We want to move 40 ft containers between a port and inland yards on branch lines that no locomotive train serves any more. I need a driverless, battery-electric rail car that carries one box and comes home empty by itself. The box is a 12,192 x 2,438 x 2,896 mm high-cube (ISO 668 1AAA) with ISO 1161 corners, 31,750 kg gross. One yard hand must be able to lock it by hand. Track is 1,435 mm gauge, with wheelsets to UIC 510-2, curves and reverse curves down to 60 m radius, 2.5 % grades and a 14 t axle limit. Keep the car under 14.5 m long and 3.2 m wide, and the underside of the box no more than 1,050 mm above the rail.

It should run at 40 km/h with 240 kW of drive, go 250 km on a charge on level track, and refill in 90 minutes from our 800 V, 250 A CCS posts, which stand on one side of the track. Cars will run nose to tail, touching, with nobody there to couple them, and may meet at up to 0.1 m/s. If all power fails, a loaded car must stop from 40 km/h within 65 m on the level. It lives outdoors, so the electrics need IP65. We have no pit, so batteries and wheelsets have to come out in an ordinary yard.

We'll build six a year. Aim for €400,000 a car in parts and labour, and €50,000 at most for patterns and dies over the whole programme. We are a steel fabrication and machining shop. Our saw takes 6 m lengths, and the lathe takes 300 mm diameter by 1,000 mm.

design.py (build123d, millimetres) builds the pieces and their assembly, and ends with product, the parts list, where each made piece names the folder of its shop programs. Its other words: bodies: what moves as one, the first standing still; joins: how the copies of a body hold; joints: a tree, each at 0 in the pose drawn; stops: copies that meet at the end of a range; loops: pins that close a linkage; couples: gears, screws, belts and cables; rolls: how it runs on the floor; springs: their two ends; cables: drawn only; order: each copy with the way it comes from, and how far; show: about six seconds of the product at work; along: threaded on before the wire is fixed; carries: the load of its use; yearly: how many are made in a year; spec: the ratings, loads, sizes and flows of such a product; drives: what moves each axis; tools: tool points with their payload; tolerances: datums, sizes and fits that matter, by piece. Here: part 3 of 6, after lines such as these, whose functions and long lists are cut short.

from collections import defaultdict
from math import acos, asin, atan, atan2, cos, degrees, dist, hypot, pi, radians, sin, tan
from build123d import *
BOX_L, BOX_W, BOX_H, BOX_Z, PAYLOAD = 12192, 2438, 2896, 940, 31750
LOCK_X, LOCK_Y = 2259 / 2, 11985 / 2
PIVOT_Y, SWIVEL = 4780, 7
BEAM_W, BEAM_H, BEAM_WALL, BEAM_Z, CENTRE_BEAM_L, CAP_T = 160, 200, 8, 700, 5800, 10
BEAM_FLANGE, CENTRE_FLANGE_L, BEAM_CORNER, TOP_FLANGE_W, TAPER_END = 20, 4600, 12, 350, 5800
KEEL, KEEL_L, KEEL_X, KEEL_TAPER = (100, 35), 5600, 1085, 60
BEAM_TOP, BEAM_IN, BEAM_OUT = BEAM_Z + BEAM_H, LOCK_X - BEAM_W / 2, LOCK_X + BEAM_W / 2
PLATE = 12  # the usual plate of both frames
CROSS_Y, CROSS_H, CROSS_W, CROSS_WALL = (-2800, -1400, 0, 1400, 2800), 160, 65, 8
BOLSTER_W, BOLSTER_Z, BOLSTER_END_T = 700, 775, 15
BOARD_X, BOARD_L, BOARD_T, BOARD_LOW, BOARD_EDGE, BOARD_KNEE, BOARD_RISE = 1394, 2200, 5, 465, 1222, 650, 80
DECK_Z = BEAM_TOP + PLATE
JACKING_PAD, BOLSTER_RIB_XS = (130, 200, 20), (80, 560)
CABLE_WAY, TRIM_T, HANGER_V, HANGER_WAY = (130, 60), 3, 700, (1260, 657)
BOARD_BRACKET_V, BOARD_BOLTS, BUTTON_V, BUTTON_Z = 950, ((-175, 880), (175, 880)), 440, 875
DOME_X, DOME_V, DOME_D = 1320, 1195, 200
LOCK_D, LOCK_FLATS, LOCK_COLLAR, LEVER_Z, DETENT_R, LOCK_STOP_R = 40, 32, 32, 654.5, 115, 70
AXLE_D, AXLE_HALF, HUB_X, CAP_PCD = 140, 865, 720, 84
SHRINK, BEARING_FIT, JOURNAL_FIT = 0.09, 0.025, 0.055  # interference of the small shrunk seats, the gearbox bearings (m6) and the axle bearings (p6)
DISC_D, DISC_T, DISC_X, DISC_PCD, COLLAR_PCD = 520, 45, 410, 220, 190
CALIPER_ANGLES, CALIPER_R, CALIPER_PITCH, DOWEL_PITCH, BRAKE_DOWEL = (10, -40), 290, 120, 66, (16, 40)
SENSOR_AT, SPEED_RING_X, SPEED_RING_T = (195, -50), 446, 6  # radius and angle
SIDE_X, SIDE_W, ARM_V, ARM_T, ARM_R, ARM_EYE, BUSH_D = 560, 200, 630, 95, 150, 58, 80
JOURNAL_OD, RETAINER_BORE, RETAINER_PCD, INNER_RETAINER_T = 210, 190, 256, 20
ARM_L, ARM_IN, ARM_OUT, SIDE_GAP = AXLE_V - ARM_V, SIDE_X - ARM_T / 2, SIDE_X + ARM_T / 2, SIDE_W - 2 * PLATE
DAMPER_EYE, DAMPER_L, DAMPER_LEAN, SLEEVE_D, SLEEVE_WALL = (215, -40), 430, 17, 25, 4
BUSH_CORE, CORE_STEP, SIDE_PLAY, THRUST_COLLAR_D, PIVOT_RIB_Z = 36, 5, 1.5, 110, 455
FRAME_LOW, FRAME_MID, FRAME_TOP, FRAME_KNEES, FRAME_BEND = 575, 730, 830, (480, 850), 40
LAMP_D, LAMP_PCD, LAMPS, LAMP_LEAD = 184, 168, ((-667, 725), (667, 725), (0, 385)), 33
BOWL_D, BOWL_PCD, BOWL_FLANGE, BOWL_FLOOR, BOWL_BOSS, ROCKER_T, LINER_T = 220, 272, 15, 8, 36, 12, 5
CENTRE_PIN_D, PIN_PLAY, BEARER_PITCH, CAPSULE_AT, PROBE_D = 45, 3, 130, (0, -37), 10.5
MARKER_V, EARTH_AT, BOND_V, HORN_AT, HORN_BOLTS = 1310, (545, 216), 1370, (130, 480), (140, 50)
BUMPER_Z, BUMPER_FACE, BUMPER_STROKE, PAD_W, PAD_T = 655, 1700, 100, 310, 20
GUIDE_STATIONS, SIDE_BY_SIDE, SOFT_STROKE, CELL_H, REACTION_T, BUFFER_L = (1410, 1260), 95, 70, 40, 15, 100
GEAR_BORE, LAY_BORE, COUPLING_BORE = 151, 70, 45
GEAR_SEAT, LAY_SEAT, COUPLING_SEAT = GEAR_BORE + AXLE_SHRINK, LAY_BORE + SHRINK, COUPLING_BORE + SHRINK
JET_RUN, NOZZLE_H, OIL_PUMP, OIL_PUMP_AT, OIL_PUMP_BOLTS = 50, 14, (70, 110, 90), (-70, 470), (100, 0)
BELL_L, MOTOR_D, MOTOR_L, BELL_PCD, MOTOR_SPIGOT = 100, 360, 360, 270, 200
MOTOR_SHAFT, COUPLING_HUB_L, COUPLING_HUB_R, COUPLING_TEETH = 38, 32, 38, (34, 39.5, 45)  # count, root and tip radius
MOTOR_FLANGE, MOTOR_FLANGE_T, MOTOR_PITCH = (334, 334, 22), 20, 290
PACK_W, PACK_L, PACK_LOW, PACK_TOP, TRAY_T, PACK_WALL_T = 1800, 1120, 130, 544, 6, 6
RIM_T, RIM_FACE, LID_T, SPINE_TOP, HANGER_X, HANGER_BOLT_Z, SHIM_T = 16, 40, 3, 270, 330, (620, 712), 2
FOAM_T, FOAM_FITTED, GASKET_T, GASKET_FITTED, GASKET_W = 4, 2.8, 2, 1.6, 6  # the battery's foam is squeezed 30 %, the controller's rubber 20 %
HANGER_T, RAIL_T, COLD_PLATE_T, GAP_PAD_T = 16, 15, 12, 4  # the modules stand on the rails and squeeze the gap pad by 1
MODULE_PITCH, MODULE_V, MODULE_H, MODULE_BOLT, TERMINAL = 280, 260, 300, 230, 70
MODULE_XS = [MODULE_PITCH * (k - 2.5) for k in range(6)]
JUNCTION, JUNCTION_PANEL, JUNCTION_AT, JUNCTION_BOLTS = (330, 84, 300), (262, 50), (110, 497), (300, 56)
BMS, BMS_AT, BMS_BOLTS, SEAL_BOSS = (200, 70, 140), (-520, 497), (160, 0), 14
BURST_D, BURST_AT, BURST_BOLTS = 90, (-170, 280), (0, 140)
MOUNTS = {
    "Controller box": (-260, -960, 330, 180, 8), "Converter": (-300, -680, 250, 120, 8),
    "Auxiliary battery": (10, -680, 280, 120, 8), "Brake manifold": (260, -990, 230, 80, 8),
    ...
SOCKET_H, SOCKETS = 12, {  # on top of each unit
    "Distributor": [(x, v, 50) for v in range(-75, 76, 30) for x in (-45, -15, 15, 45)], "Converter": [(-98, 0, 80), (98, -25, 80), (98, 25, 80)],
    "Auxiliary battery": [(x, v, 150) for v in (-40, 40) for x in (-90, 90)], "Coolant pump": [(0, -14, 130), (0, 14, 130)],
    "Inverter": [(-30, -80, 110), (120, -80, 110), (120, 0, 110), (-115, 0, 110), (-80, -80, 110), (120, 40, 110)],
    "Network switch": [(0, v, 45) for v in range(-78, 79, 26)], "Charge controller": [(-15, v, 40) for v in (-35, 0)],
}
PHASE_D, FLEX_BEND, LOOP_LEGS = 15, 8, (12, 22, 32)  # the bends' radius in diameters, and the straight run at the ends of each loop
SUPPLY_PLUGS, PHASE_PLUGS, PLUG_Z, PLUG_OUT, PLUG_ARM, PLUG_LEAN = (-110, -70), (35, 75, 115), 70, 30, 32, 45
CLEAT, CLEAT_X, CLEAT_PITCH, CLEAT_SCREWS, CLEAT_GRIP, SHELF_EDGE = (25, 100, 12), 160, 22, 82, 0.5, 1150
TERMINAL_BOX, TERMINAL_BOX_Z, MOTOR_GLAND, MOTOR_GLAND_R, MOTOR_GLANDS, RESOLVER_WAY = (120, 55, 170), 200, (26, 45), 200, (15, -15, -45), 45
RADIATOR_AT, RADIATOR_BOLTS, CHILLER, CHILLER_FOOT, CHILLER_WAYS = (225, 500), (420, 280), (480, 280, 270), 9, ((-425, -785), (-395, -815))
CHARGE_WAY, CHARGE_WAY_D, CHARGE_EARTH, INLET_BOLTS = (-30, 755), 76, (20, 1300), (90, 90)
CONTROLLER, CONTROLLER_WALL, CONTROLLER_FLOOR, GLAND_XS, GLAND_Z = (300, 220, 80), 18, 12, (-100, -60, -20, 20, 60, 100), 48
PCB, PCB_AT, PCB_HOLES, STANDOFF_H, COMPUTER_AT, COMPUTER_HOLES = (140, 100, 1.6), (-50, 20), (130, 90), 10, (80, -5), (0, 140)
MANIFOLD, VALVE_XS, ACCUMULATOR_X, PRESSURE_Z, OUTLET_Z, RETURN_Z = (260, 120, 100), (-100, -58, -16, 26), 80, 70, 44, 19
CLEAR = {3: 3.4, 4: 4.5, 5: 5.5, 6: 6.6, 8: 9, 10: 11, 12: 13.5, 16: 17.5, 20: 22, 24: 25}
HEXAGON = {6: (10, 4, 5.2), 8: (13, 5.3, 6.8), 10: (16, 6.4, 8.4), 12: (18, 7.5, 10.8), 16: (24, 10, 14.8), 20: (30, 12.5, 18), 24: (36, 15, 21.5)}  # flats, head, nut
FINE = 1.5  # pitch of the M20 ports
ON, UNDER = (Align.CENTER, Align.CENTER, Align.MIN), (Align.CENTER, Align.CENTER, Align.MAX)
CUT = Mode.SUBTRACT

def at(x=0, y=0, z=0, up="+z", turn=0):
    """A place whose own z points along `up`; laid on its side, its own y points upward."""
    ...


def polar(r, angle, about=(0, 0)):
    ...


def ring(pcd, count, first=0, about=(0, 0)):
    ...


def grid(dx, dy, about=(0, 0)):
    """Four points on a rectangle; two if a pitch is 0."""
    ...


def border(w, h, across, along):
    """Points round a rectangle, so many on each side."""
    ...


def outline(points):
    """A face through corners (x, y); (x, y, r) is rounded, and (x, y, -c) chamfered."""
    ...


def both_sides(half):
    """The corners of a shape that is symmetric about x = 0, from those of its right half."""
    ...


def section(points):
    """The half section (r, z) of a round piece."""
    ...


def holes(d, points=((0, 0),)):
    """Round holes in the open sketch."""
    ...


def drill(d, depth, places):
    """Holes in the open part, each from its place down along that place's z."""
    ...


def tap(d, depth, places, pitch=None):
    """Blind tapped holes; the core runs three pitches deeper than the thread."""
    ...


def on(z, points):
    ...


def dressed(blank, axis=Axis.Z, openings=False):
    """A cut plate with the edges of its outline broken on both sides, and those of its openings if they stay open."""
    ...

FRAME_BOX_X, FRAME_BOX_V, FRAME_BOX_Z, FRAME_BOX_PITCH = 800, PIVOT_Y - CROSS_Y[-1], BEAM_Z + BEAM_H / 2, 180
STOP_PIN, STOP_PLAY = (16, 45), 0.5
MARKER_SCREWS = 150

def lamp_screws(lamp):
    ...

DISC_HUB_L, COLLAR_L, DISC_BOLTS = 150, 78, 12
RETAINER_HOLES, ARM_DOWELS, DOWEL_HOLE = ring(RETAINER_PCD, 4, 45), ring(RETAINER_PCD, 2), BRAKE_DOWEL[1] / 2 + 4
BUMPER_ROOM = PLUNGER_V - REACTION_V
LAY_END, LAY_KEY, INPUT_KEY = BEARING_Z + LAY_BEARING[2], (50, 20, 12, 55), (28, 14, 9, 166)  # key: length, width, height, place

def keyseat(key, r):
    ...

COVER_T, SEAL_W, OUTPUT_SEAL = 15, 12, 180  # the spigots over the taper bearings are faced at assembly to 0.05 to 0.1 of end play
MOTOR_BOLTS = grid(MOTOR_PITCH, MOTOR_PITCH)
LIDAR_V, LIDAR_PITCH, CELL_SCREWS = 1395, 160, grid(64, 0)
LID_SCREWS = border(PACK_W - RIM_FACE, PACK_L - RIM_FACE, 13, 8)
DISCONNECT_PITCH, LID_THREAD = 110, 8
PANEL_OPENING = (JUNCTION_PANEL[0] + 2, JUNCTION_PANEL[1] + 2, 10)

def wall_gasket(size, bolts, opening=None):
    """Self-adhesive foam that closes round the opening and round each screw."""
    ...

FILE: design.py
def make_panel_gasket():
    return wall_gasket(JUNCTION, JUNCTION_BOLTS, PANEL_OPENING)


def make_manager_gasket():
    return wall_gasket(BMS, BMS_BOLTS)


def lid_outline(hole, opening, inset=2):
    with BuildSketch() as shape:
        Rectangle(PACK_W - 2 * inset, PACK_L - 2 * inset)
        if opening:
            RectangleRounded(PACK_W - 2 * RIM_FACE, PACK_L - 2 * RIM_FACE, 10, mode=CUT)
        if hole:
            holes(hole, LID_SCREWS)
    return shape.sketch


def battery_rim_blank():
    with BuildPart() as rim:
        extrude(lid_outline(0, True, 0), RIM_T)
        tap(6, LID_THREAD, on(RIM_T, LID_SCREWS))  # blind, so that no hole passes the gasket
    return rim.part


def make_battery_rim():
    return dressed(battery_rim_blank())


def make_battery_gasket():
    with BuildPart() as gasket:
        extrude(lid_outline(13, True), FOAM_T)
    return gasket.part


def battery_lid_blank():
    with BuildPart() as lid:
        extrude(lid_outline(7.5, False), LID_T)
    return lid.part


def make_battery_lid():
    return dressed(battery_lid_blank())


def make_battery_hanger():
    with BuildPart() as hanger:
        with BuildSketch():
            add(outline(both_sides([(30, 250, 15), (50, FRAME_LOW), (50, 735, 15)])))
            holes(16, [(0, z) for z in HANGER_BOLT_Z])
        extrude(amount=HANGER_T)
    return hanger.part


def make_hanger_shim():
    # Its thickness is chosen to fill the gap that welding leaves between hanger and transom.
    with BuildPart() as shim:
        with BuildSketch():
            add(outline(both_sides([(50, FRAME_LOW + 10, 5), (50, 735, 15)])))
            holes(CLEAR[16], [(0, z) for z in HANGER_BOLT_Z])
        extrude(amount=SHIM_T)
    return shim.part


def make_battery_spine():
    w, floor = PACK_W / 2 - TRAY_T, PACK_LOW + TRAY_T
    with BuildPart() as spine:
        extrude(outline(both_sides([(w - 46, floor), (w - 46, floor + 36, 15), (w, floor + 36), (w, SPINE_TOP)])), PLATE)
    return spine.part


def make_module_rail():
    with BuildPart() as rail:
        with BuildSketch():
            Rectangle(6 * MODULE_PITCH, 40)
            holes(10, [(x, 0) for x in MODULE_XS])
        extrude(amount=RAIL_T)
    return rail.part


BUSBAR, BUSBAR_T = (2 * TERMINAL + 32, 32), 4


def make_busbar():
    with BuildPart() as bar:
        with BuildSketch():
            RectangleRounded(*BUSBAR, 6)
            holes(CLEAR[8], grid(2 * TERMINAL, 0))
        extrude(amount=BUSBAR_T)
    return bar.part


# ======== Controller and brake manifold

FOOT_T = 8
CONTROLLER_SCREWS = border(*(size - CONTROLLER_WALL + GASKET_W for size in CONTROLLER[:2]), 5, 4)
CONTROLLER_ROOM = (CONTROLLER[0] - 2 * CONTROLLER_WALL, CONTROLLER[1] - 2 * CONTROLLER_WALL, 14)

CONTROLLER_REBATE = (CONTROLLER_ROOM[0] + 2 * GASKET_W, CONTROLLER_ROOM[1] + 2 * GASKET_W, CONTROLLER_ROOM[2] + GASKET_W)
PCB_POSTS = [(PCB_AT[0] + x, PCB_AT[1] + y) for x, y in border(*PCB_HOLES, 3, 2)]
HEADERS = {"supply": (-56, 38), "stop loop": (-41, 39), "drive enable": (-21, 39), "brake valves": (12, 39), "sensors": (7, -38), "CAN": (50, -37)}  # pin 1 of each
CONTROLLER_VENT = at(GLAND_XS[0], -CONTROLLER[1] / 2, GLAND_Z, "-y")
CONTROLLER_FOOT = MOUNTS["Controller box"][2] + 24


def make_controller_box():
    w, l, h = CONTROLLER
    with BuildPart() as box:
        Box(CONTROLLER_FOOT, l, FOOT_T, align=ON)
        Box(w, l, h, align=ON)
        with BuildSketch(Plane.XY.offset(CONTROLLER_FLOOR)):
            RectangleRounded(*CONTROLLER_ROOM)
        extrude(amount=h, mode=CUT)
        with BuildSketch(Plane.XY.offset(h)):  # the gasket's seat; the lid closes metal on metal outside it
            RectangleRounded(*CONTROLLER_REBATE)
        extrude(amount=-GASKET_FITTED, mode=CUT)
        drill(CLEAR[8], FOOT_T, on(FOOT_T, grid(*MOUNTS["Controller box"][2:4])))
        tap(5, 12, on(h, CONTROLLER_SCREWS))
        tap(3, 7, on(CONTROLLER_FLOOR, PCB_POSTS))
        tap(4, 7, on(CONTROLLER_FLOOR, grid(*COMPUTER_HOLES, COMPUTER_AT)))
        drill(20, CONTROLLER_WALL, [CONTROLLER_VENT, *(at(x, l / 2, GLAND_Z, "+y") for x in GLAND_XS)])
    return box.part


def make_controller_gasket():
    with BuildPart() as gasket:
        with BuildSketch():
            RectangleRounded(CONTROLLER_REBATE[0] - 1, CONTROLLER_REBATE[1] - 1, CONTROLLER_REBATE[2] - 0.5)
            RectangleRounded(*CONTROLLER_ROOM, mode=CUT)
        extrude(amount=GASKET_T)
    return gasket.part


def make_controller_lid():
    with BuildPart() as lid:
        with BuildSketch():
            RectangleRounded(*CONTROLLER[:2], 3)
            holes(CLEAR[5], CONTROLLER_SCREWS)
        extrude(amount=LID_T)
    return lid.part


def make_control_board():
    with BuildPart() as board:
        with BuildSketch():
            Rectangle(*PCB[:2])
            holes(3.2, border(*PCB_HOLES, 3, 2))
        extrude(amount=PCB[2])
    return board.part


PUMP_X, PUMP_SCREWS, WELL_D = 5, 100, 14
PORT_RING, RING_SEAT = (10, 2), (14, 1.5)  # O-rings to ISO 3601 under the pump's foot, squeezed 25 %
PRESSURE_D, RETURN_D, RETURN_L = 12, 16, MANIFOLD[0] / 2 + VALVE_XS[-1] + 20
# A valve's cavity narrows twice, by cones of 30 degrees, so that no seal passes over a cross hole: (diameter, height at which it ends)
CAVITY, LEAD_IN, LAND_L = ((20 - FINE, 60), (16, 40), (WELL_D, RETURN_Z)), 30, 6


def manifold_face(x, z, side):
    return at(x, side * MANIFOLD[1] / 2, z, "+y" if side > 0 else "-y")


PUMP_PORTS = [manifold_face(PUMP_X, z, 1) for z in (PRESSURE_Z, RETURN_Z)]
GALLERY_MOUTHS = [at(s * MANIFOLD[0] / 2, 0, z, up) for s, z, up in ((1, PRESSURE_Z, "+x"), (-1, PRESSURE_Z, "-x"), (-1, RETURN_Z, "-x"))]


def make_brake_manifold():
    w, l, h = MANIFOLD
    with BuildPart() as block:
        Box(w, l, h, align=ON)
        tap(20, 14, GALLERY_MOUTHS, FINE)
        drill(PRESSURE_D, w, GALLERY_MOUTHS[:1])
        drill(RETURN_D, RETURN_L, GALLERY_MOUTHS[2:])
        tap(20, 14, on(h, [(x, 0) for x in (*VALVE_XS, ACCUMULATOR_X)]), FINE)
        for d, z in CAVITY:
            drill(d, h - z, [(x, 0, h) for x in VALVE_XS])
        for (wide, z), (narrow, _) in zip(CAVITY, CAVITY[1:]):
            with Locations(*[(x, 0, z) for x in VALVE_XS]):
                Cone(narrow / 2, wide / 2, (wide - narrow) / 2 / tan(radians(LEAD_IN)), align=UNDER, mode=CUT)
        drill(WELL_D, h - PRESSURE_Z, [(ACCUMULATOR_X, 0, h)])
        outlets = [manifold_face(x, OUTLET_Z, -1) for x in VALVE_XS]
        tap(12, 15, outlets, FINE)
        drill(6, l / 2, outlets)
        drill(8, l / 2, PUMP_PORTS)
        drill(*RING_SEAT, PUMP_PORTS)
        tap(8, 16, [manifold_face(PUMP_X + s * PUMP_SCREWS / 2, h / 2, 1) for s in (-1, 1)])
        drill(CLEAR[8], h, on(h, grid(*MOUNTS["Brake manifold"][2:4])))
    return block.part


# ======== Bought units

def bearing_ring(size, outer, slope=0.0):
    """One ring of a rolling bearing; the rollers belong to the inner ring. Taper rollers have a slope, thin end up."""
    bore, outside, width = size
    race = (bore + 2 * outside) / 6
    line = [(race + slope * width / 2, 0), (race - slope * width / 2, width)] if slope else [(race - 2, 0), (race, width / 2), (race - 2, width)]
    with BuildPart() as part:
        if outer:
            end = CUP_FLOAT / 2 * (size == JOURNAL_BEARING)
            revolve(section([*((r + 0.03, min(max(z, end), width - end)) for r, z in line), (outside / 2, width - end, -1), (outside / 2, end, -1)]))
        else:
            revolve(section([*line, (bore / 2, width, -1), (bore / 2, 0, -1)]))
    return part.part


JOURNAL_BEARING, CUP_FLOAT = (AXLE_D, JOURNAL_OD, ARM_T), 0.3  # the cup is narrower than its cones


def make_shaft_seal(bore, outside):
    rim = outside / 2 + 0.15  # its rubber coat is oversize to DIN 3760
    with BuildPart() as seal:
        revolve(section([(rim, 0), (rim, SEAL_W), (bore / 2 + 2, SEAL_W), (bore / 2, 4), (bore / 2, 2), (bore / 2 + 4, 2), (bore / 2 + 5, SEAL_W - 3), (outside / 2 - 2, SEAL_W - 3), (outside / 2 - 2, 0)]))
    return seal.part


def make_bush(outside, core, width):
    """The outer shell and rubber of a bonded bush; the shell is oversize for pressing in."""
    rim, r = (outside + SHRINK) / 2, core / 2 + 0.05
    with BuildPart() as bush:
        revolve(section([(r, -width / 2), (rim, -width / 2, -1), (rim, width / 2, -1), (r, width / 2)]))
    return bush.part


def make_bush_core(d, width, length):
    r, end, w, l = d / 2, d / 2 + CORE_STEP, width / 2 + 0.1, length / 2
    with BuildPart() as core:
        revolve(section([(12.25, -l), (end, -l), (end, -w), (r, -w), (r, w), (end, w), (end, l), (12.25, l)]))
    return core.part


DAMPER_STROKE, DAMPER_SWING = (-70, 30), (-5.5, 3)  # it closes by 41 to the buffer, and by 65 with that squeezed to half


def make_damper_body():
    with BuildPart() as body:
        Cylinder(28, ARM_T - 0.6, rotation=(0, 90, 0))
        revolve(section([(0, 10), (18, 10), (18, 36), (30, 44), (30, 295, -4), (0, 295)]))
        drill(40, 20 + DAMPER_STROKE[1] - DAMPER_STROKE[0], [(0, 0, 190 + DAMPER_STROKE[1])])
        drill(20.1, 120, [(0, 0, 300)])
        Cylinder(SLEEVE_D / 2 + 0.05, ARM_T, rotation=(0, 90, 0), mode=CUT)
    return body.part


def make_damper_rod():
    with BuildPart() as rod:
        revolve(section([(0, 170), (19.95, 170), (19.95, 190), (10, 190), (10, 370), (31, 370), (31, 260), (34, 260), (34, 385, -4), (14, 385), (14, DAMPER_L), (0, DAMPER_L)]))
        with Locations(at(0, 0, DAMPER_L, "+x")):
            Cylinder(26, 60)
            Cylinder(SLEEVE_D / 2 + 0.05, 60, mode=CUT)
    return rod.part


def make_rubber_buffer(d, h, thread, stud):
    with BuildPart() as buffer:
        Cylinder(d / 2, h, align=ON)
        Cylinder(thread / 2, stud, align=UNDER)
    return buffer.part


def make_side_bearer():
    with BuildPart() as bearer:
        with BuildSketch():
            SlotOverall(BEARER_PITCH + 50, 100, rotation=90)
            holes(CLEAR[12], grid(0, BEARER_PITCH))
        extrude(amount=10)
        revolve(section([(0, 10), (48, 10), (42, 34), (46, 34), (46, BOLSTER_Z - FRAME_MID, -2), (0, BOLSTER_Z - FRAME_MID)]))
    return bearer.part


def make_brake_disc():
    with BuildPart() as disc:
        revolve(section([(95, 0), (DISC_D / 2, 0), (DISC_D / 2, DISC_T), (150, DISC_T), (150, 16), (95, 16)]))
        with PolarLocations(205, 20):
            with Locations((0, 0, DISC_T / 2 + 1.5)):
                Box(125, 30, 14, mode=CUT)
        drill(CLEAR[12], 16, on(16, ring(DISC_PCD, DISC_BOLTS)))
    return disc.part


CALIPER_SLOT, CYLINDER_R, CYLINDER_LS = ARM_IN - INNER_RETAINER_T - DISC_X, 235, (16, 40)


def caliper(cylinder_d, cylinder_l):
    """Stands on its mounting face, about the axle."""
    with BuildPart() as body:
        extrude(outline([(185, -50, 15), (260, -85, 15), (315, -85, 15), (315, 85, 15), (260, 85, 15), (185, 50, 15)]), CALIPER_SLOT + 60)
        with Locations((CYLINDER_R, 0, CALIPER_SLOT + 60)):
            Cylinder(cylinder_d / 2, cylinder_l, align=ON)
        with Locations((0, 0, CALIPER_SLOT)):
            Cylinder(DISC_D / 2 + 6, DISC_T + 3, mode=CUT)
        drill(16, 30, [at(CALIPER_R, s * CALIPER_PITCH / 2, 0, "-z") for s in (-1, 1)])
        drill(BRAKE_DOWEL[0] + 0.2, DOWEL_HOLE, [at(CALIPER_R, s * DOWEL_PITCH / 2, 0, "-z") for s in (-1, 1)])
    return body.part


def make_service_caliper():
    return caliper(76, CYLINDER_LS[0])


def make_parking_caliper():
    return caliper(96, CYLINDER_LS[1])


def port_fitting(length, flats, head, d=20, bore=0):
    """A screw-in fitting: the thread points down from z = 0, under a hexagon."""
    with BuildPart() as fitting:
        Cylinder(d / 2, length, align=UNDER)
        with BuildSketch():
            RegularPolygon(flats / 2, 6, major_radius=False)
        extrude(amount=head)
        if bore:
            Cylinder(bore / 2, 200, mode=CUT)
    return fitting.part


def screwed_in(length, d, h, flats=24, thread=20):
    """A round device on a threaded stem."""
    with BuildPart() as device:
        add(port_fitting(length, flats, 8, thread))
        with Locations((0, 0, 8)):
            Cylinder(d / 2, h, align=ON)
        fillet(device.edges().group_by(Axis.Z)[-1], min(d, h) / 4)
    return device.part


OUTLET_FITTINGS = {"service": ("Hose fitting", 26), "parking": ("Variable load valve", 40)}  # piece and length
OUTLET_FLATS, GAUGE_RUN, PILOT_RUN, TRANSDUCER, CAPSULE = 22, 16, 30, (14, 36), (17, 50)
GAUGE_PORT = at(0, OUTLET_FLATS / 2, GAUGE_RUN, "+y")


def make_outlet_fitting(brake):
    """Its gauge port opens into the hose to the caliper."""
    with BuildPart() as fitting:
        add(port_fitting(12, OUTLET_FLATS, OUTLET_FITTINGS[brake][1], 12, 5))
        drill(10, 7, [GAUGE_PORT])
        drill(3, OUTLET_FLATS / 2, [GAUGE_PORT])
    return fitting.part


def make_weighing_capsule():
    """The diaphragm on its probe lies flush with the bowl's floor, and feels the pressure in the rocker pad."""
    with BuildPart() as capsule:
        add(screwed_in(12, *CAPSULE, 19, 12))
        Cylinder(PROBE_D / 2 - 0.1, BOWL_BOSS + BOWL_FLOOR, align=UNDER)
    return capsule.part


def make_o_ring(bore, cord):
    with BuildPart() as seal:
        Torus((bore + cord) / 2, cord / 2)
    return seal.part


# Each cable has a hole of its own in its gland's sealing insert: diameter and places
INSERTS = {"Cable gland": (8, [(0, 0)]), "Two-way cable gland": (6, grid(7, 0)), "Four-way cable gland": (3, grid(5, 5))}
GLANDS = [list(INSERTS)[kind] for kind in (0, 0, 1, 2, 1, 1)]


def make_gland(name):
    d, ways = INSERTS[name]
    with BuildPart() as gland:
        add(port_fitting(10, 24, 20))
        drill(14, 18, [at(z=-10, up="-z")])
        drill(d, 20, on(20, ways))
    return gland.part


SENSOR_REACH, SENSOR_GAP = ARM_IN - SPEED_RING_X - SPEED_RING_T, 1.5


def make_brake_valve():
    """A three-way cartridge: its two sealed lands part the well into pressure, outlet and return."""
    top = MANIFOLD[2]
    with BuildPart() as valve:
        add(screwed_in(12, 38, 70))
        Cylinder(5, top - CAVITY[1][1] + 3, align=UNDER)
        for (_, z), (d, _) in zip(CAVITY, CAVITY[1:]):
            with Locations((0, 0, z - 3 - top)):
                Cylinder(d / 2 - 0.02, LAND_L, align=UNDER)
    return valve.part


TERMINAL_FACE = TERMINAL_BOX_Z - TERMINAL_BOX[2] / 2


def make_traction_motor_housing():
    """The flange lies on z = 0; the terminal box stands on +y."""
    r = MOTOR_D / 2
    with BuildPart() as housing:
        revolve(section([(25.05, -5), (MOTOR_SPIGOT / 2 - 0.05, -5), (MOTOR_SPIGOT / 2 - 0.05, 0), (r, 0, -6), (r, 30), (r - 8, 30), (r - 8, MOTOR_L - 40), (r, MOTOR_L - 40), (r, MOTOR_L - 10, -8),
                         (70, MOTOR_L - 10), (70, MOTOR_L, -3), (0, MOTOR_L), (0, MOTOR_L - 14), (25.05, MOTOR_L - 14), (25.05, MOTOR_L - 34), (160, MOTOR_L - 34), (160, 28), (25.05, 28)]))
        with Locations((0, r - 15, TERMINAL_BOX_Z)):
            Box(*TERMINAL_BOX, align=(Align.CENTER, Align.MIN, Align.CENTER))
        with Locations(*[(x, MOTOR_GLAND_R, TERMINAL_FACE) for x in MOTOR_GLANDS]):
            Cylinder(MOTOR_GLAND[0] / 2, MOTOR_GLAND[1], align=UNDER)
        with BuildSketch():
            RectangleRounded(*MOTOR_FLANGE)
            holes(MOTOR_SPIGOT)
            holes(CLEAR[16], MOTOR_BOLTS)
        extrude(amount=MOTOR_FLANGE_T)
    return housing.part


def make_traction_motor_stator():
    with BuildPart() as stator:
        revolve(section([(111, 67), (122, 67), (122, 36, 8), (150, 36, 8), (150, 67), (160, 67), (160, 287), (150, 287), (150, 318, 8), (122, 318, 8), (122, 287), (111, 287)]))
    return stator.part


def make_traction_motor_rotor():
    with BuildPart() as rotor:
        revolve(section([(0, -MOTOR_SHAFT), (COUPLING_SEAT / 2, -MOTOR_SHAFT, -1), (COUPLING_SEAT / 2, COUPLING_HUB_L - MOTOR_SHAFT), (25, COUPLING_HUB_L - MOTOR_SHAFT), (25, 28.1), (34, 28.1),
                         (34, 67), (110, 67), (110, 287), (34, 287), (34, MOTOR_L - 34.1), (25, MOTOR_L - 34.1), (25, MOTOR_L - 16), (0, MOTOR_L - 16)]))
        extrude(keyseat((28, 14, 9, -22), 17), 9)
    return rotor.part


def coupling_teeth(play=0.0):
    count, root, tip = COUPLING_TEETH
    flanks = ((root, -0.35), (tip, -0.15), (tip, 0.15), (root, 0.35))
    return outline([polar(r + play, 360 * (k + share) / count) for k in range(count) for r, share in flanks])


def keyed_bore(length):
    Cylinder(COUPLING_BORE / 2, length, align=ON, mode=CUT)
    Box(26.3, INPUT_KEY[1], length, align=(Align.MIN, Align.CENTER, Align.MIN), mode=CUT)


def make_gear_coupling():
    with BuildPart() as coupling:
        revolve(section([(0, 0), (COUPLING_HUB_R, 0), (COUPLING_HUB_R, 6), (55, 6, -3), (55, 65, -3), (0, 65)]))
        extrude(Pos(0, 0, 36) * coupling_teeth(0.3), 30, mode=CUT)
        keyed_bore(36)
    return coupling.part


def make_coupling_hub():
    # It is shrunk on the motor's shaft, and slides into the sleeve with the motor. At the least interference, 0.065, the seat alone holds 1200 N m against the peak of 910.
    with BuildPart() as hub:
        Cylinder(COUPLING_HUB_R, COUPLING_HUB_L, align=ON)
        extrude(Pos(0, 0, 3) * coupling_teeth(), 16)
        keyed_bore(COUPLING_HUB_L)
    return hub.part


def make_key(key):
    with BuildPart() as part:
        extrude(keyseat(key, 0), key[2])
    return part.part


def footed_box(name, w, l, h, r=8):
    """A sealed case on a foot, with its screw holes and sockets."""
    *_, dx, dy, thread = MOUNTS[name]
    with BuildPart() as unit:
        add(cased(w, l, h, dx, dy, thread, r))
        for spot in SOCKETS.get(name, ()):
            with Locations(spot):
                Cylinder(10, SOCKET_H, align=ON)
    return unit.part


def cased(w, l, h, dx, dy, thread, r=8, foot=FOOT_T):
    with BuildPart() as case:
        with BuildSketch():
            RectangleRounded(max(w, dx + 2.5 * thread), max(l, dy + 2.5 * thread), r)
            holes(CLEAR[thread], grid(dx, dy))
        extrude(amount=foot)
        with BuildSketch():
            RectangleRounded(w, l, r)
        extrude(amount=h)
        chamfer(case.edges().group_by(Axis.Z)[-1], r / 3)
    return case.part


INVERTER, PLUG_D, PLUG_L, PLUG_NECK = (290, 240, 110), 32, 24, 22
SUPPLY_MOUTHS = [at(x, -INVERTER[1] / 2 - PLUG_L, PLUG_Z, "-y") for x in SUPPLY_PLUGS]
PHASE_SOCKETS = [at(x, -INVERTER[1] / 2, PLUG_Z, "-y", PLUG_LEAN) for x in PHASE_PLUGS]
PHASE_MOUTHS = [place * at(0, PLUG_ARM, PLUG_OUT, "+y") for place in PHASE_SOCKETS]


def make_inverter():
    with BuildPart() as inverter:
        add(footed_box("Inverter", *INVERTER))
        with Locations(*SUPPLY_MOUTHS):
            Cylinder(PLUG_D / 2, PLUG_L, align=UNDER)
        with Locations(*PHASE_SOCKETS):
            Cylinder(PLUG_D / 2, PLUG_OUT + PLUG_D / 2, align=ON)
        with Locations(*PHASE_MOUTHS):
            Cylinder(PLUG_NECK / 2, PLUG_ARM, align=UNDER)
    return inverter.part


def make_cleat_half():
    """The joint lies on z = 0. Two halves close on each other, and their liners then grip the cables' sheaths."""
    with BuildPart() as half:
        Box(*CLEAT, align=ON)
        drill(PHASE_D - CLEAT_GRIP, CLEAT[0], [at(CLEAT[0] / 2, k * CLEAT_PITCH, 0, "+x") for k in (-1, 0, 1)])
        drill(CLEAR[6], CLEAT[2], on(CLEAT[2], grid(0, CLEAT_SCREWS)))
    return half.part


def make_converter():
    with BuildPart() as converter:
        add(footed_box("Converter", 220, 150, 80))
        with Locations((0, 0, 80)):
            with GridLocations(20, 0, 9, 1):
                Box(10, 160, 14, align=UNDER, mode=CUT)
    return converter.part


def make_auxiliary_battery():
    return footed_box("Auxiliary battery", 250, 160, 150)


def make_distributor():
    return footed_box("Distributor", 140, 200, 50)


def make_network_switch():
    return footed_box("Network switch", 70, 200, 45)


def make_charge_controller():
    return footed_box("Charge controller", 70, 120, 40)


def make_oil_pump():
    return cased(*OIL_PUMP, *OIL_PUMP_BOLTS, 8, 12)


def make_battery_chiller():
    """Hangs by two feet, clear of the screw tips under the shelf; the condenser draws air through the louvres, and the fan blows it out downward."""
    w, l, h = CHILLER
    with BuildPart() as chiller:
        add(cased(w, l, h, *MOUNTS["Battery chiller"][2:], foot=CHILLER_FOOT))
        Box(w - 10, l, 4, align=ON, mode=CUT)
        with BuildSketch(at(w / 4, 0, h)):
            for r in (100, 80, 60):
                Circle(r)
                Circle(r - 10, mode=CUT)
        extrude(amount=-20, mode=CUT)
        with BuildSketch(at(0, l / 2, h / 2, "+y")):
            with GridLocations(0, 22, 1, 9):
                Rectangle(w - 80, 11)
        extrude(amount=-15, mode=CUT)
    return chiller.part


def make_coolant_pump():
    return footed_box("Coolant pump", 80, 80, 130, 36)


def make_coolant_tank():
    with BuildPart() as tank:
        add(footed_box("Coolant tank", 140, 120, 150, 20))
        Cylinder(25, 170, align=ON)
    return tank.part


def make_stereo_camera():
    with BuildPart() as camera:
        add(footed_box("Stereo camera", 190, 70, 54))
        with Locations(*[at(x, -35, 28, "-y") for x in (-60, 0, 60)]):
            Cylinder(19, 16, align=ON)
    return camera.part


def make_camera_lens():
    with BuildPart() as lens:
        Cylinder(15, 2, align=ON)
    return lens.part


def make_radar():
    return footed_box("Radar", 250, 50, 56, 6)


def make_radio_box():
    return footed_box("Radio box", 176, 110, 62, 6)


def make_lidar():
    return cased(136, 90, 46, LIDAR_PITCH, 0, 6, 30)


def make_marker_lamp():
    return cased(126, 50, 52, MARKER_SCREWS, 0, 6, 12)


def make_frame_junction_box():
    return cased(150, 110, 70, FRAME_BOX_PITCH, 0, 8)


def make_computer():
    with BuildPart() as computer:
        add(cased(96, 120, 50, *COMPUTER_HOLES, 4, 4))
        with Locations((0, 0, 50)):
            with GridLocations(12, 0, 7, 1):
                Box(6, 130, 14, align=UNDER, mode=CUT)
    return computer.part


def make_radiator():
    with BuildPart() as radiator:
        add(cased(390, 300, 50, *RADIATOR_BOLTS, 8))
        Cylinder(140, 105, align=ON)
        with BuildSketch(Plane.XY.offset(105)):  # the fan
            Circle(132)
            Circle(45, mode=CUT)
            with PolarLocations(88, 7):
                Rectangle(100, 34, rotation=20, mode=CUT)
        extrude(amount=-50, mode=CUT)
    return radiator.part


def make_hydraulic_pump():
    with BuildPart() as pump:
        add(cased(76, 96, 40, PUMP_SCREWS, 0, 8))
        Cylinder(38, 150, align=ON)
        with Locations((0, 0, 150)):
            Cylinder(46, 130, align=ON)
    return pump.part


HORN_DRIVER, HORN_OUT = 100, 85


def make_horn():
    """Its foot lies on z = 0, and its mouth opens toward -y: down onto the track, behind the skirt."""
    r = HORN_DRIVER / 2
    with BuildPart() as horn:
        add(cased(80, 80, HORN_OUT, *HORN_BOLTS, 8))
        flare = [(0, 45), (r, 45, -4), (r, -45, -4), (26, -45), (44, -140, 150), (78, -200), (73, -200), (40, -140, 150), (20, -50), (0, -50)]
        revolve(Pos(0, 0, HORN_OUT) * outline(flare), Axis((0, 0, HORN_OUT), (0, 1, 0)))
    return horn.part


def make_charge_inlet():
    with BuildPart() as inlet:
        add(cased(70, 110, 30, *INLET_BOLTS, 6, 12))
        Cylinder(35, 70, align=UNDER)
    return inlet.part


def make_headlamp():
    with BuildPart() as lamp:
        revolve(section([(0, 0), (LAMP_D / 2, 0), (LAMP_D / 2, 50, -4), (76, 50), (76, 36), (0, 36)]))
        drill(CLEAR[6], 50, on(50, lamp_screws((0, 0))))
        drill(11, 7, on(50, lamp_screws((0, 0))))
    return lamp.part


def make_headlamp_lens():
    with BuildPart() as lens:
        revolve(section([(0, 36), (76, 36), (76, 52, 3), (50, 56), (0, 56)]))
        with Locations(*on(40, [(0, 0), *ring(96, 6, 30)])):  # one optic for each diode
            Sphere(22, arc_size1=0, align=ON)
    return lens.part


def make_antenna_dome():
    r = DOME_D / 2
    with BuildPart() as dome:
        revolve(section([(0, 38), (r, 38, 4), (r, 172, 92), (0, 172)]))
    return dome.part


def make_antenna_base():
    with BuildPart() as base:
        revolve(section([(5, -PLATE - 18), (12, -PLATE - 18), (12, 0), (50, 0), (50, 26), (80, 38), (0, 38), (0, 20), (5, 20)]))
    return base.part


def make_beacon_base():
    with BuildPart() as base:
        revolve(section([(40, 0), (84, 0), (84, FOOT_T), (66, FOOT_T), (66, 60), (0, 60), (0, 45), (40, 45)]))
        drill(CLEAR[6], FOOT_T, on(FOOT_T, ring(150, 3)))
        drill(14, 30, [at(-68, 0, 28, "-x")])
    return base.part


def make_beacon_lens():
    with BuildPart() as lens:
        revolve(section([(0, 60), (68, 60), (68, 122, 18), (0, 122)]))
    return lens.part


def make_reflector(w, h):
    with BuildPart() as strip:
        Box(w, h, 1, align=ON)
    return strip.part


def make_stop_button_body():
    with BuildPart() as body:
        Cylinder(14.75, 11, align=ON)
        Cylinder(11, 13, align=UNDER)
    return body.part


def make_stop_button_head():
    with BuildPart() as head:
        revolve(section([(0, 11), (9, 11), (9, 20), (20, 20, 1.5), (20, 39, 9.5), (0, 39)]))
    return head.part


def make_stop_button_contacts():
    with BuildPart() as contacts:
        with Locations((0, 0, -BOARD_T)):
            Cylinder(14.5, 8, align=UNDER)
            with Locations((0, 0, -8)):
                Box(29.5, 38, 34, align=UNDER)
        drill(22, 13, [(0, 0, 0)])
    return contacts.part


def make_index_plunger_body():
    return port_fitting(33, 22, 10, bore=12.06)


def make_index_plunger_pin():
    with BuildPart() as pin:
        revolve(section([(0, -45), (6, -45, -1), (6, 10.3), (10, 10.3), (10, 20, 4), (16.5, 30, 4), (15, 42, 8), (0, 42)]))
    return pin.part


def make_load_cell():
    with BuildPart() as cell:
        Cylinder(50, CELL_H - 3, align=ON)
        Cylinder(24, CELL_H, align=ON)
        drill(16, 22, [(0, 0, CELL_H)])
        drill(10, 20, [at(*p, 0, "-z") for p in CELL_SCREWS])
    return cell.part


def make_bumper_damper_body():
    with BuildPart() as body:
        Cylinder(22, 290, align=ON)
        Cylinder(6, 14, align=UNDER)
        drill(30, BUMPER_STROKE + 30, [(0, 0, 265)])
        drill(14.1, 30, [(0, 0, 290)])
    return body.part


def make_bumper_damper_rod():
    with BuildPart() as rod:
        revolve(section([(0, 240), (14.95, 240), (14.95, 260), (7, 260), (7, BUMPER_ROOM - 30), (12, BUMPER_ROOM - 30), (12, BUMPER_ROOM), (0, BUMPER_ROOM)]))
        drill(12, 22, [(0, 0, BUMPER_ROOM)])
    return rod.part


LEDGE = 30


def make_battery_module():
    terminals = [(s * TERMINAL, TERMINAL - MODULE_V) for s in (-1, 1)]
    with BuildPart() as module:
        Box(MODULE_PITCH - 10, 2 * MODULE_BOLT + 40, LEDGE, align=ON)
        Box(MODULE_PITCH - 10, 2 * MODULE_BOLT - 36, MODULE_H, align=ON)
        with Locations(*terminals):
            Cylinder(15, MODULE_H + 10, align=ON)
        drill(8, 16, on(MODULE_H + 10, terminals))
        drill(CLEAR[10], LEDGE, on(LEDGE, grid(0, 2 * MODULE_BOLT)))
    return module.part


COOLED_FACE = (6 * MODULE_PITCH, 2 * MODULE_BOLT - 70)


def make_cold_plate():
    with BuildPart() as plate:
        Box(*COOLED_FACE, COLD_PLATE_T, align=ON)
    return plate.part


def make_gap_pad():
    with BuildPart() as pad:
        Box(*COOLED_FACE, GAP_PAD_T, align=ON)
    return pad.part


def make_cable_lug():
    with BuildPart() as lug:
        with BuildSketch():
            SlotOverall(26, 24)
            with Locations((-25, 0)):
                Rectangle(40, 18)
            holes(CLEAR[8])
        extrude(amount=BUSBAR_T)
        with Locations(at(-20, 0, 10, "-x")):
            Cylinder(9.5, 30, align=ON)
    return lug.part


BOOT_WALL, BOOT_GRIP, POST_H = 3, 12.6, 10  # the boots stand on the modules, and grip the screws' heads


def make_busbar_cover():
    length, width = (size + 2 for size in BUSBAR)
    with BuildPart() as cover:
        with BuildSketch(Plane.XY.offset(-POST_H)):
            RectangleRounded(length + 2 * BOOT_WALL, width + 2 * BOOT_WALL, 6 + BOOT_WALL)
        extrude(amount=POST_H + BUSBAR_T + 1 + BOOT_WALL)
        with Locations(*grid(2 * TERMINAL, 0)):
            Cylinder(BOOT_GRIP / 2 + BOOT_WALL, BUSBAR_T + 9 + BOOT_WALL, align=ON)
            Cylinder(BOOT_GRIP / 2, BUSBAR_T + 9, align=ON, mode=CUT)
        with BuildSketch(Plane.XY.offset(-POST_H)):
            RectangleRounded(length, width, 6)
        extrude(amount=POST_H + BUSBAR_T + 1, mode=CUT)
    return cover.part


def make_lug_boot():
    with BuildPart() as boot:
        with Locations((-18, 0, -POST_H)):
            Box(68 + 2 * BOOT_WALL, 32 + 2 * BOOT_WALL, 30 + BOOT_WALL, align=ON)
            Box(68, 32, 30, align=ON, mode=CUT)
        with Locations((0, 0, BUSBAR_T + 1)):
            Cylinder(BOOT_GRIP / 2 + BOOT_WALL, 16, align=ON)
            Cylinder(BOOT_GRIP / 2, 8, align=ON, mode=CUT)
        with BuildSketch(at(-50, 0, -POST_H, "-x")):  # the cable's way out
            SlotCenterToCenter(40, 16, rotation=90)
        extrude(amount=10, mode=CUT)
    return boot.part


JUNCTION_PLUGS = dict(zip(("chiller", "converter", "enable", "logic", "inlet +", "inlet -", "inverter +", "inverter -"), range(-112, 113, 32)))


def wall_box(size, bolts):
    """A case that stands on z = 0 by bosses with blind threads; they set the squeeze of its gasket."""
    w, h, depth = size
    with BuildPart() as box:
        with Locations((0, 0, depth)):
            Box(w, h, depth - FOAM_FITTED, align=UNDER)
        with Locations(*grid(*bolts)):
            Cylinder(SEAL_BOSS / 2, FOAM_FITTED, align=ON)
        drill(8, 16, [at(*p, 0, "-z") for p in grid(*bolts)])
    return box.part


def make_junction_box():
    """Its connector panel points down, through the battery wall."""
    with BuildPart() as box:
        add(wall_box(JUNCTION, JUNCTION_BOLTS))
        with BuildSketch(Plane.XY.offset(-22)):
            RectangleRounded(*JUNCTION_PANEL, 10)
        extrude(amount=22 + FOAM_T)
        with Locations(*[(x, 0, -22) for x in JUNCTION_PLUGS.values()]):
            Cylinder(13, 10, align=UNDER)
    return box.part


def make_battery_manager():
    return wall_box(BMS, BMS_BOLTS)


def make_burst_vent():
    return cased(112, 112, 18, *BURST_BOLTS, 6, 24)


def make_service_disconnect():
    with BuildPart() as plug:
        add(cased(70, 86, 26, 0, DISCONNECT_PITCH, 6, 14))
        Cylinder(24.5, 40, align=UNDER)
    return plug.part


def make_grommet(hole, t):
    r, bore, lip = hole / 2, hole / 2 - 4.9, TRIM_T
    with BuildPart() as grommet:
        revolve(section([(bore, -lip), (r + 2, -lip, 2), (r + 2, 0), (r, 0), (r, t), (r + 2, t), (r + 2, t + lip, 2), (bore, t + lip)]))
    return grommet.part


def make_edge_trim():
    with BuildPart() as trim:
        for grow, z, h, mode in ((0, 0, PLATE, Mode.ADD), (2, -TRIM_T, TRIM_T, Mode.ADD), (2, PLATE, TRIM_T, Mode.ADD), (-TRIM_T, -TRIM_T, PLATE + 2 * TRIM_T, CUT)):
            with BuildSketch(Plane.XY.offset(z)):
                SlotOverall(*(size + 2 * grow for size in CABLE_WAY))
            extrude(amount=h, mode=mode)
    return trim.part


def make_gasket_limiter():
    with BuildPart() as limiter:
        with BuildSketch():
            Circle(6)
            holes(CLEAR[6])
        extrude(amount=FOAM_FITTED)
    return limiter.part

def make_standoff():
    with BuildPart() as standoff:
        add(port_fitting(6, 5.5, STANDOFF_H, 3))
        drill(3, 7, [(0, 0, STANDOFF_H)])
    return standoff.part


# ---- Standard fasteners

def make_bolt(d, length):
    flats, head, _ = HEXAGON[d]
    with BuildPart() as bolt:
        add(port_fitting(length, flats, head, d))
    return bolt.part


def make_cap_screw(d, length):
    with BuildPart() as screw:
        Cylinder({3: 5.5, 4: 7, 5: 8.5, 6: 10, 8: 13, 10: 16, 12: 18}[d] / 2, d, align=ON)
        Cylinder(d / 2, length, align=UNDER)
        with BuildSketch(Plane.XY.offset(d)):
            RegularPolygon(0.4 * d, 6, major_radius=False)
        extrude(amount=-0.55 * d, mode=CUT)
    return screw.part


def make_countersunk_screw(d, length):
    with BuildPart() as screw:
        revolve(section([(0, -length), (d / 2, -length), (d / 2, -0.62 * d), (1.12 * d, 0), (0, 0)]))
        with BuildSketch():
            RegularPolygon(d / 3, 6, major_radius=False)
        extrude(amount=-0.36 * d, mode=CUT)
    return screw.part


def make_nut(d, thin=False):
    flats, _, height = HEXAGON[d]
    with BuildPart() as nut:
        with BuildSketch():
            RegularPolygon(flats / 2, 6, major_radius=False)
        extrude(amount=d / 2 if thin else height)
        if not thin:
            Cylinder(0.46 * flats, height + 0.3 * d, align=ON)
        Cylinder(d / 2, 4 * d, mode=CUT)
    return nut.part


def make_pin(d, length):
    with BuildPart() as pin:
        revolve(section([(0, 0), (d / 2, 0, -1), (d / 2, length, -1), (0, length)]))
    return pin.part


def make_brake_dowel():
    d, length = BRAKE_DOWEL
    with BuildPart() as dowel:
        add(make_pin(d + 0.02, length))
        drill(8, 16, [(0, 0, length)])
    return dowel.part


def make_threaded_rod(d, length):
    with BuildPart() as rod:
        Cylinder(d / 2, length, align=UNDER)
    return rod.part


# ======== Layout: where each copy sits, what it moves with, and the order in which it goes in

PLACES, BODIES = defaultdict(list), defaultdict(list, frame=[])
JOINS, JOINTS, STOPS, LOOPS, COUPLES, SPRINGS, DRIVES, WHEELS, CABLES = ([] for _ in range(9))
X, Y, Z = Vector(1, 0, 0), Vector(0, 1, 0), Vector(0, 0, 1)
HALF_TURN = Rot(0, 0, 180)


def label(piece):
    """All threads shake on the track. Those without a lock nut get thread lock, or under M8 a nylon patch, which spares plastic cases."""
    kind, _, size = piece.rpartition(" M")
    nutted = kind == "Bolt" and size in ("12x30", "16x55", "16x220", "24x130", "24x150", "24x230")
    if nutted or kind not in ("Bolt", "Screw", "Countersunk screw", "Thin nut", "Stop rod"):
        return piece
    return f"{piece}, thread lock" if int(size.partition("x")[0]) >= 8 else f"{piece}, nylon patch"


class Group:
    """A sub-assembly that is built aside; places and directions are given from its base."""

    def __init__(self, name, body, base=Location()):
        self.name, self.body, self.base, self.steps = name, body, base, []

    def point(self, *p):
        return [round(c, 3) for c in (self.base * Pos(*p)).position]

    def way(self, direction):
        return [round(c, 6) for c in (self.base * Pos(direction)).position - self.base.position]

    def step(self, names, way, travel):
        if not self.steps and self.name:
            self.steps.append({"put": names})
        elif isinstance(way, list):
            self.steps.append({"put": names, "path": [self.way(move) for move in way]})
        else:
            self.steps.append({"put": names, "from": self.way(way), "travel": travel})

    def copy(self, piece, place, body=None):
        PLACES[piece].append(self.base * place)
        name = f"{label(piece)}-{len(PLACES[piece])}"
        BODIES[body or self.body].append(name)
        return name

    def put(self, piece, place, way=Z, travel=300, body=None, **joins):
        name = self.copy(piece, place, body)
        self.step([name], way, travel)
        JOINS.extend([name, other, kind] for kind, others in joins.items() for other in ([others] if isinstance(others, str) else others))
        return name

    def unit(self, parts, place, way=Z, travel=300):
        """The parts of one bought unit, each a piece or (piece, body)."""
        names = [self.copy(part, place) if isinstance(part, str) else self.copy(part[0], place, part[1]) for part in parts]
        self.step(names, way, travel)
        return names

    def screws(self, piece, places, body=None, travel=None):
        """Fasteners that all go in along their own axis."""
        names = [self.copy(piece, place, body) for place in places]
        way = (places[0] * Pos(Z)).position - places[0].position
        self.step(names, way, travel or (int(piece.rpartition("x")[2]) + 3 if "x" in piece else 30))
        return names

    def take(self, group, way=Z, travel=300):
        self.steps.append({"group": group.name, "steps": group.steps})
        if len(self.steps) == 1:
            self.steps.append({"put": ["@" + group.name]})
        else:
            self.step(["@" + group.name], way, travel)

    def joint(self, name, kind, on_body, place, axis, moves=None, **more):
        JOINTS.append({"name": name, "type": kind, "on": on_body, "moves": moves or name, "at": self.point(*place), "axis": self.way(axis), **more})

    def cable(self, d, finish, *corners, bend=3.3, loop=()):
        """A cable along straight runs with bends of `bend` diameters, and on through its slack `loop`. A corner is (x, y, z) on this group's body, or (body, x, y, z)."""
        bodies, points = [c[0] if len(c) == 4 else self.body for c in corners], [Vector(*c[-3:]) for c in corners]
        ways = [(b - a).normalized() for a, b in zip(points, points[1:])]
        stations = [(bodies[0], points[0], ways[0])]
        for body, p, come, go in zip(bodies[1:], points[1:], ways, ways[1:]):
            run = bend * d * tan(radians(come.get_angle(go)) / 2)
            stations += [(body, p - come * run, come), (body, p + go * run, go)]
        stations.append((bodies[-1], points[-1], ways[-1]))
        kept = [here for here, there in zip(stations, stations[1:]) if (there[1] - here[1]).dot(here[2]) > 2 or here is stations[0]] + stations[-1:]
        CABLES.append({"d": d, "finish": finish, "through": [[body, self.point(*p), self.way(way)] for body, p, way in (*kept, *loop)]})

    def slack_loop(self, start, body, end, leg, arcs=6):
        """A half circle between two holds that face -x: one on this group's body, and one on a body that moves."""
        x = min(start[0], end[0]) - leg
        a, b = (Vector(x, *hold[1:]) for hold in (start, end))
        middle, across, out = (a + b) / 2, (a - b) / 2, -X * (a - b).length / 2
        spokes = [polar(1, 180 * k / arcs) for k in range(arcs + 1)]
        bow = [(self.body if 2 * k <= arcs else body, middle + across * c + out * s, (out * c - across * s).normalized()) for k, (c, s) in enumerate(spokes)]
        return [*bow, (body, Vector(*end), X)]


def side(s):
    return "+x" if s > 0 else "-x"


def facing(s):
    return "+y" if s > 0 else "-y"


def pattern(place, z, points):
    return [place * Pos(x, y, z) for x, y in points]


def earth_lug(g, place):
    """A lug with a screw of its own, on a spot that is left bare and greased."""
    g.put("Cable lug", place, (place * Pos(Z)).position - place.position, 40)
    g.screws("Screw M8x16", [place * Pos(0, 0, BUSBAR_T)])


def spliced(name, middle, place, end, places):
    """Three lengths that are butt-welded on the bench, where the torch reaches every side. The copies are listed by their end of the car."""
    g = Group(name, "frame")
    centre = g.put(middle, place)
    return g, {0: centre} | {e: g.put(end, places(e), e * Y, weld=centre) for e in (-1, 1)}


def side_beam(s):
    name = f"{'left' if s < 0 else 'right'} side beam"
    g, x, mid, low = Group(name, "frame"), s * LOCK_X, BEAM_Z + BEAM_H / 2, BEAM_Z + BEAM_FLANGE / 2
    tube, tubes = spliced(f"{name} tube", "Centre beam", at(x, -CENTRE_BEAM_L / 2, mid, "+y"), "End beam", lambda e: at(x, e * CENTRE_BEAM_L / 2, mid, facing(e)))
    lower, lowers = spliced(f"{name} bottom flange", "Centre flange", at(x, -CENTRE_FLANGE_L / 2, low, "+y"), "End flange", lambda e: at(x, e * CENTRE_FLANGE_L / 2, low, facing(e)))
    upper, uppers = spliced(f"{name} top flange", "Centre top flange", at(s * (BEAM_OUT - TOP_FLANGE_W / 2), -CENTRE_FLANGE_L / 2, BEAM_TOP - BEAM_FLANGE / 2, "+y"),
                            "End top flange", lambda e: either_way_up(s * BEAM_OUT, e * CENTRE_FLANGE_L / 2, BEAM_TOP - BEAM_FLANGE, BEAM_FLANGE, s, e))
    g.take(tube)
    for flange, names, way in ((lower, lowers, -Z), (upper, uppers, Z)):
        g.take(flange, way)
        JOINS.extend([names[e], tubes[k], "weld"] for e in names for k in sorted({0, e}))
    lip = g.put("Beam lip", at(s * (LOCK_X + 10), 0, BEAM_Z - PLATE), -Z, weld=list(lowers.values()))
    g.put("Beam keel", at(s * KEEL_X, -KEEL_L / 2, BEAM_Z - PLATE - KEEL[1] / 2, "+y"), -Z, weld=lip)
    return g, tubes, lowers, uppers


def spanning_frame():
    """The weldment: two side beams, five cross members and a body bolster over each bogie."""
    g = Group("spanning frame", "frame")
    mid = BEAM_Z + BEAM_H / 2
    girders, tubes, lowers, tops, seats = {}, {}, {}, {}, []
    for s in (-1, 1):
        girders[s], tubes[s], lowers[s], tops[s] = side_beam(s)
    g.take(girders[-1])
    for y in CROSS_Y:
        g.put("Cross member", at(0, y, mid, turn=180 * (y > 0)) * Rot(0, 90, 0), X, weld=[tubes[s][0] for s in (-1, 1)])
    g.take(girders[1], X)
    for e in (-1, 1):
        y, beams, uppers = e * PIVOT_Y, {s: tubes[s][e] for s in (-1, 1)}, {s: tops[s][e] for s in (-1, 1)}
        for s in (-1, 1):
            beam, lower = beams[s], lowers[s][e]
            g.put("Beam cap", at(s * LOCK_X, e * (BOX_L / 2 - CAP_T), mid, facing(e)), e * Y, weld=beam)
            g.put("Jacking pad", at(s * LOCK_X, y, BEAM_Z - JACKING_PAD[2]), -Z, weld=lower)
            bracket = g.put("Corner bracket", lock_place(s, e, BEAM_Z - PLATE), -Z, weld=lower)
            g.put("Stop pin", at(s * (LOCK_X - LOCK_STOP_R), e * LOCK_Y, BEAM_Z - STOP_PIN[1]), -Z, 60, weld=bracket)
            for v in (-HANGER_V, HANGER_V):
                g.put("Cable hanger", hanger_place(s, y + v), s * X, weld=[beam, lower])
            for v in (-BOARD_BRACKET_V, BOARD_BRACKET_V):
                g.put("Board bracket", at(s * BEAM_OUT, y + v, DECK_Z, turn=90 - 90 * s) * Rot(180, 0, 0), s * X, weld=beam)
            if e < 0:
                g.put("Antenna bracket", at(s * LOCK_X, y + DOME_V, BEAM_Z - PLATE, turn=90 - 90 * s), -Z, weld=lower)
        webs = [g.put("Bolster web", at(0, y + t * (BOLSTER_W / 2 - PLATE), 0, facing(t)), -Z, weld=[*beams.values(), *uppers.values()]) for t in (-1, 1)]
        bottom = g.put("Bolster bottom", at(0, y, BOLSTER_Z), -Z, weld=webs)
        g.put("Centre plate", at(0, y, BOLSTER_Z), -Z, weld=bottom)
        for x, in both_sides([(x,) for x in BOLSTER_RIB_XS]):  # over the centre plate and the side bearers
            g.put("Bolster rib", at(x - PLATE / 2, y, BOLSTER_Z + PLATE, "+x"), weld=[*webs, bottom])
        top = g.put("Bolster top", at(0, y, BEAM_TOP), weld=[*webs, *uppers.values()])
        for s in (-1, 1):
            ribs = [g.put("Outrigger rib", at(s * BEAM_OUT, y + t * (BOLSTER_W / 2 - 20) + s * PLATE / 2, BEAM_TOP, facing(-s)), s * X, weld=[beams[s], top]) for t in (-1, 1)]
            g.put("Bolster end", at(s * (BOARD_X - BOLSTER_END_T), y, 0, side(s)), s * X, weld=ribs)
            seats.append((at(s * LOCK_X, e * LOCK_Y, BOX_Z), uppers[s]))
    for place, flange in seats:
        g.put("Lock seat", place, weld=flange)
    return g


def hanger_place(s, y):
    return at(0, y + s * PLATE / 2, 0, facing(-s))


def either_way_up(x, y, z, t, sx, sy):
    """A plate that lies on the height z, with its own x and y toward sx and sy; where these differ it lies upside down."""
    return at(x, y, z, turn=90 - 90 * sx) if sx == sy else at(x, y, z + t, "-z", 90 - 90 * sx)


def lock_place(s, e, z):
    """A 12 mm plate at a lock, +x outward and +y inward."""
    return either_way_up(s * LOCK_X, e * LOCK_Y, z, PLATE, s, -e)
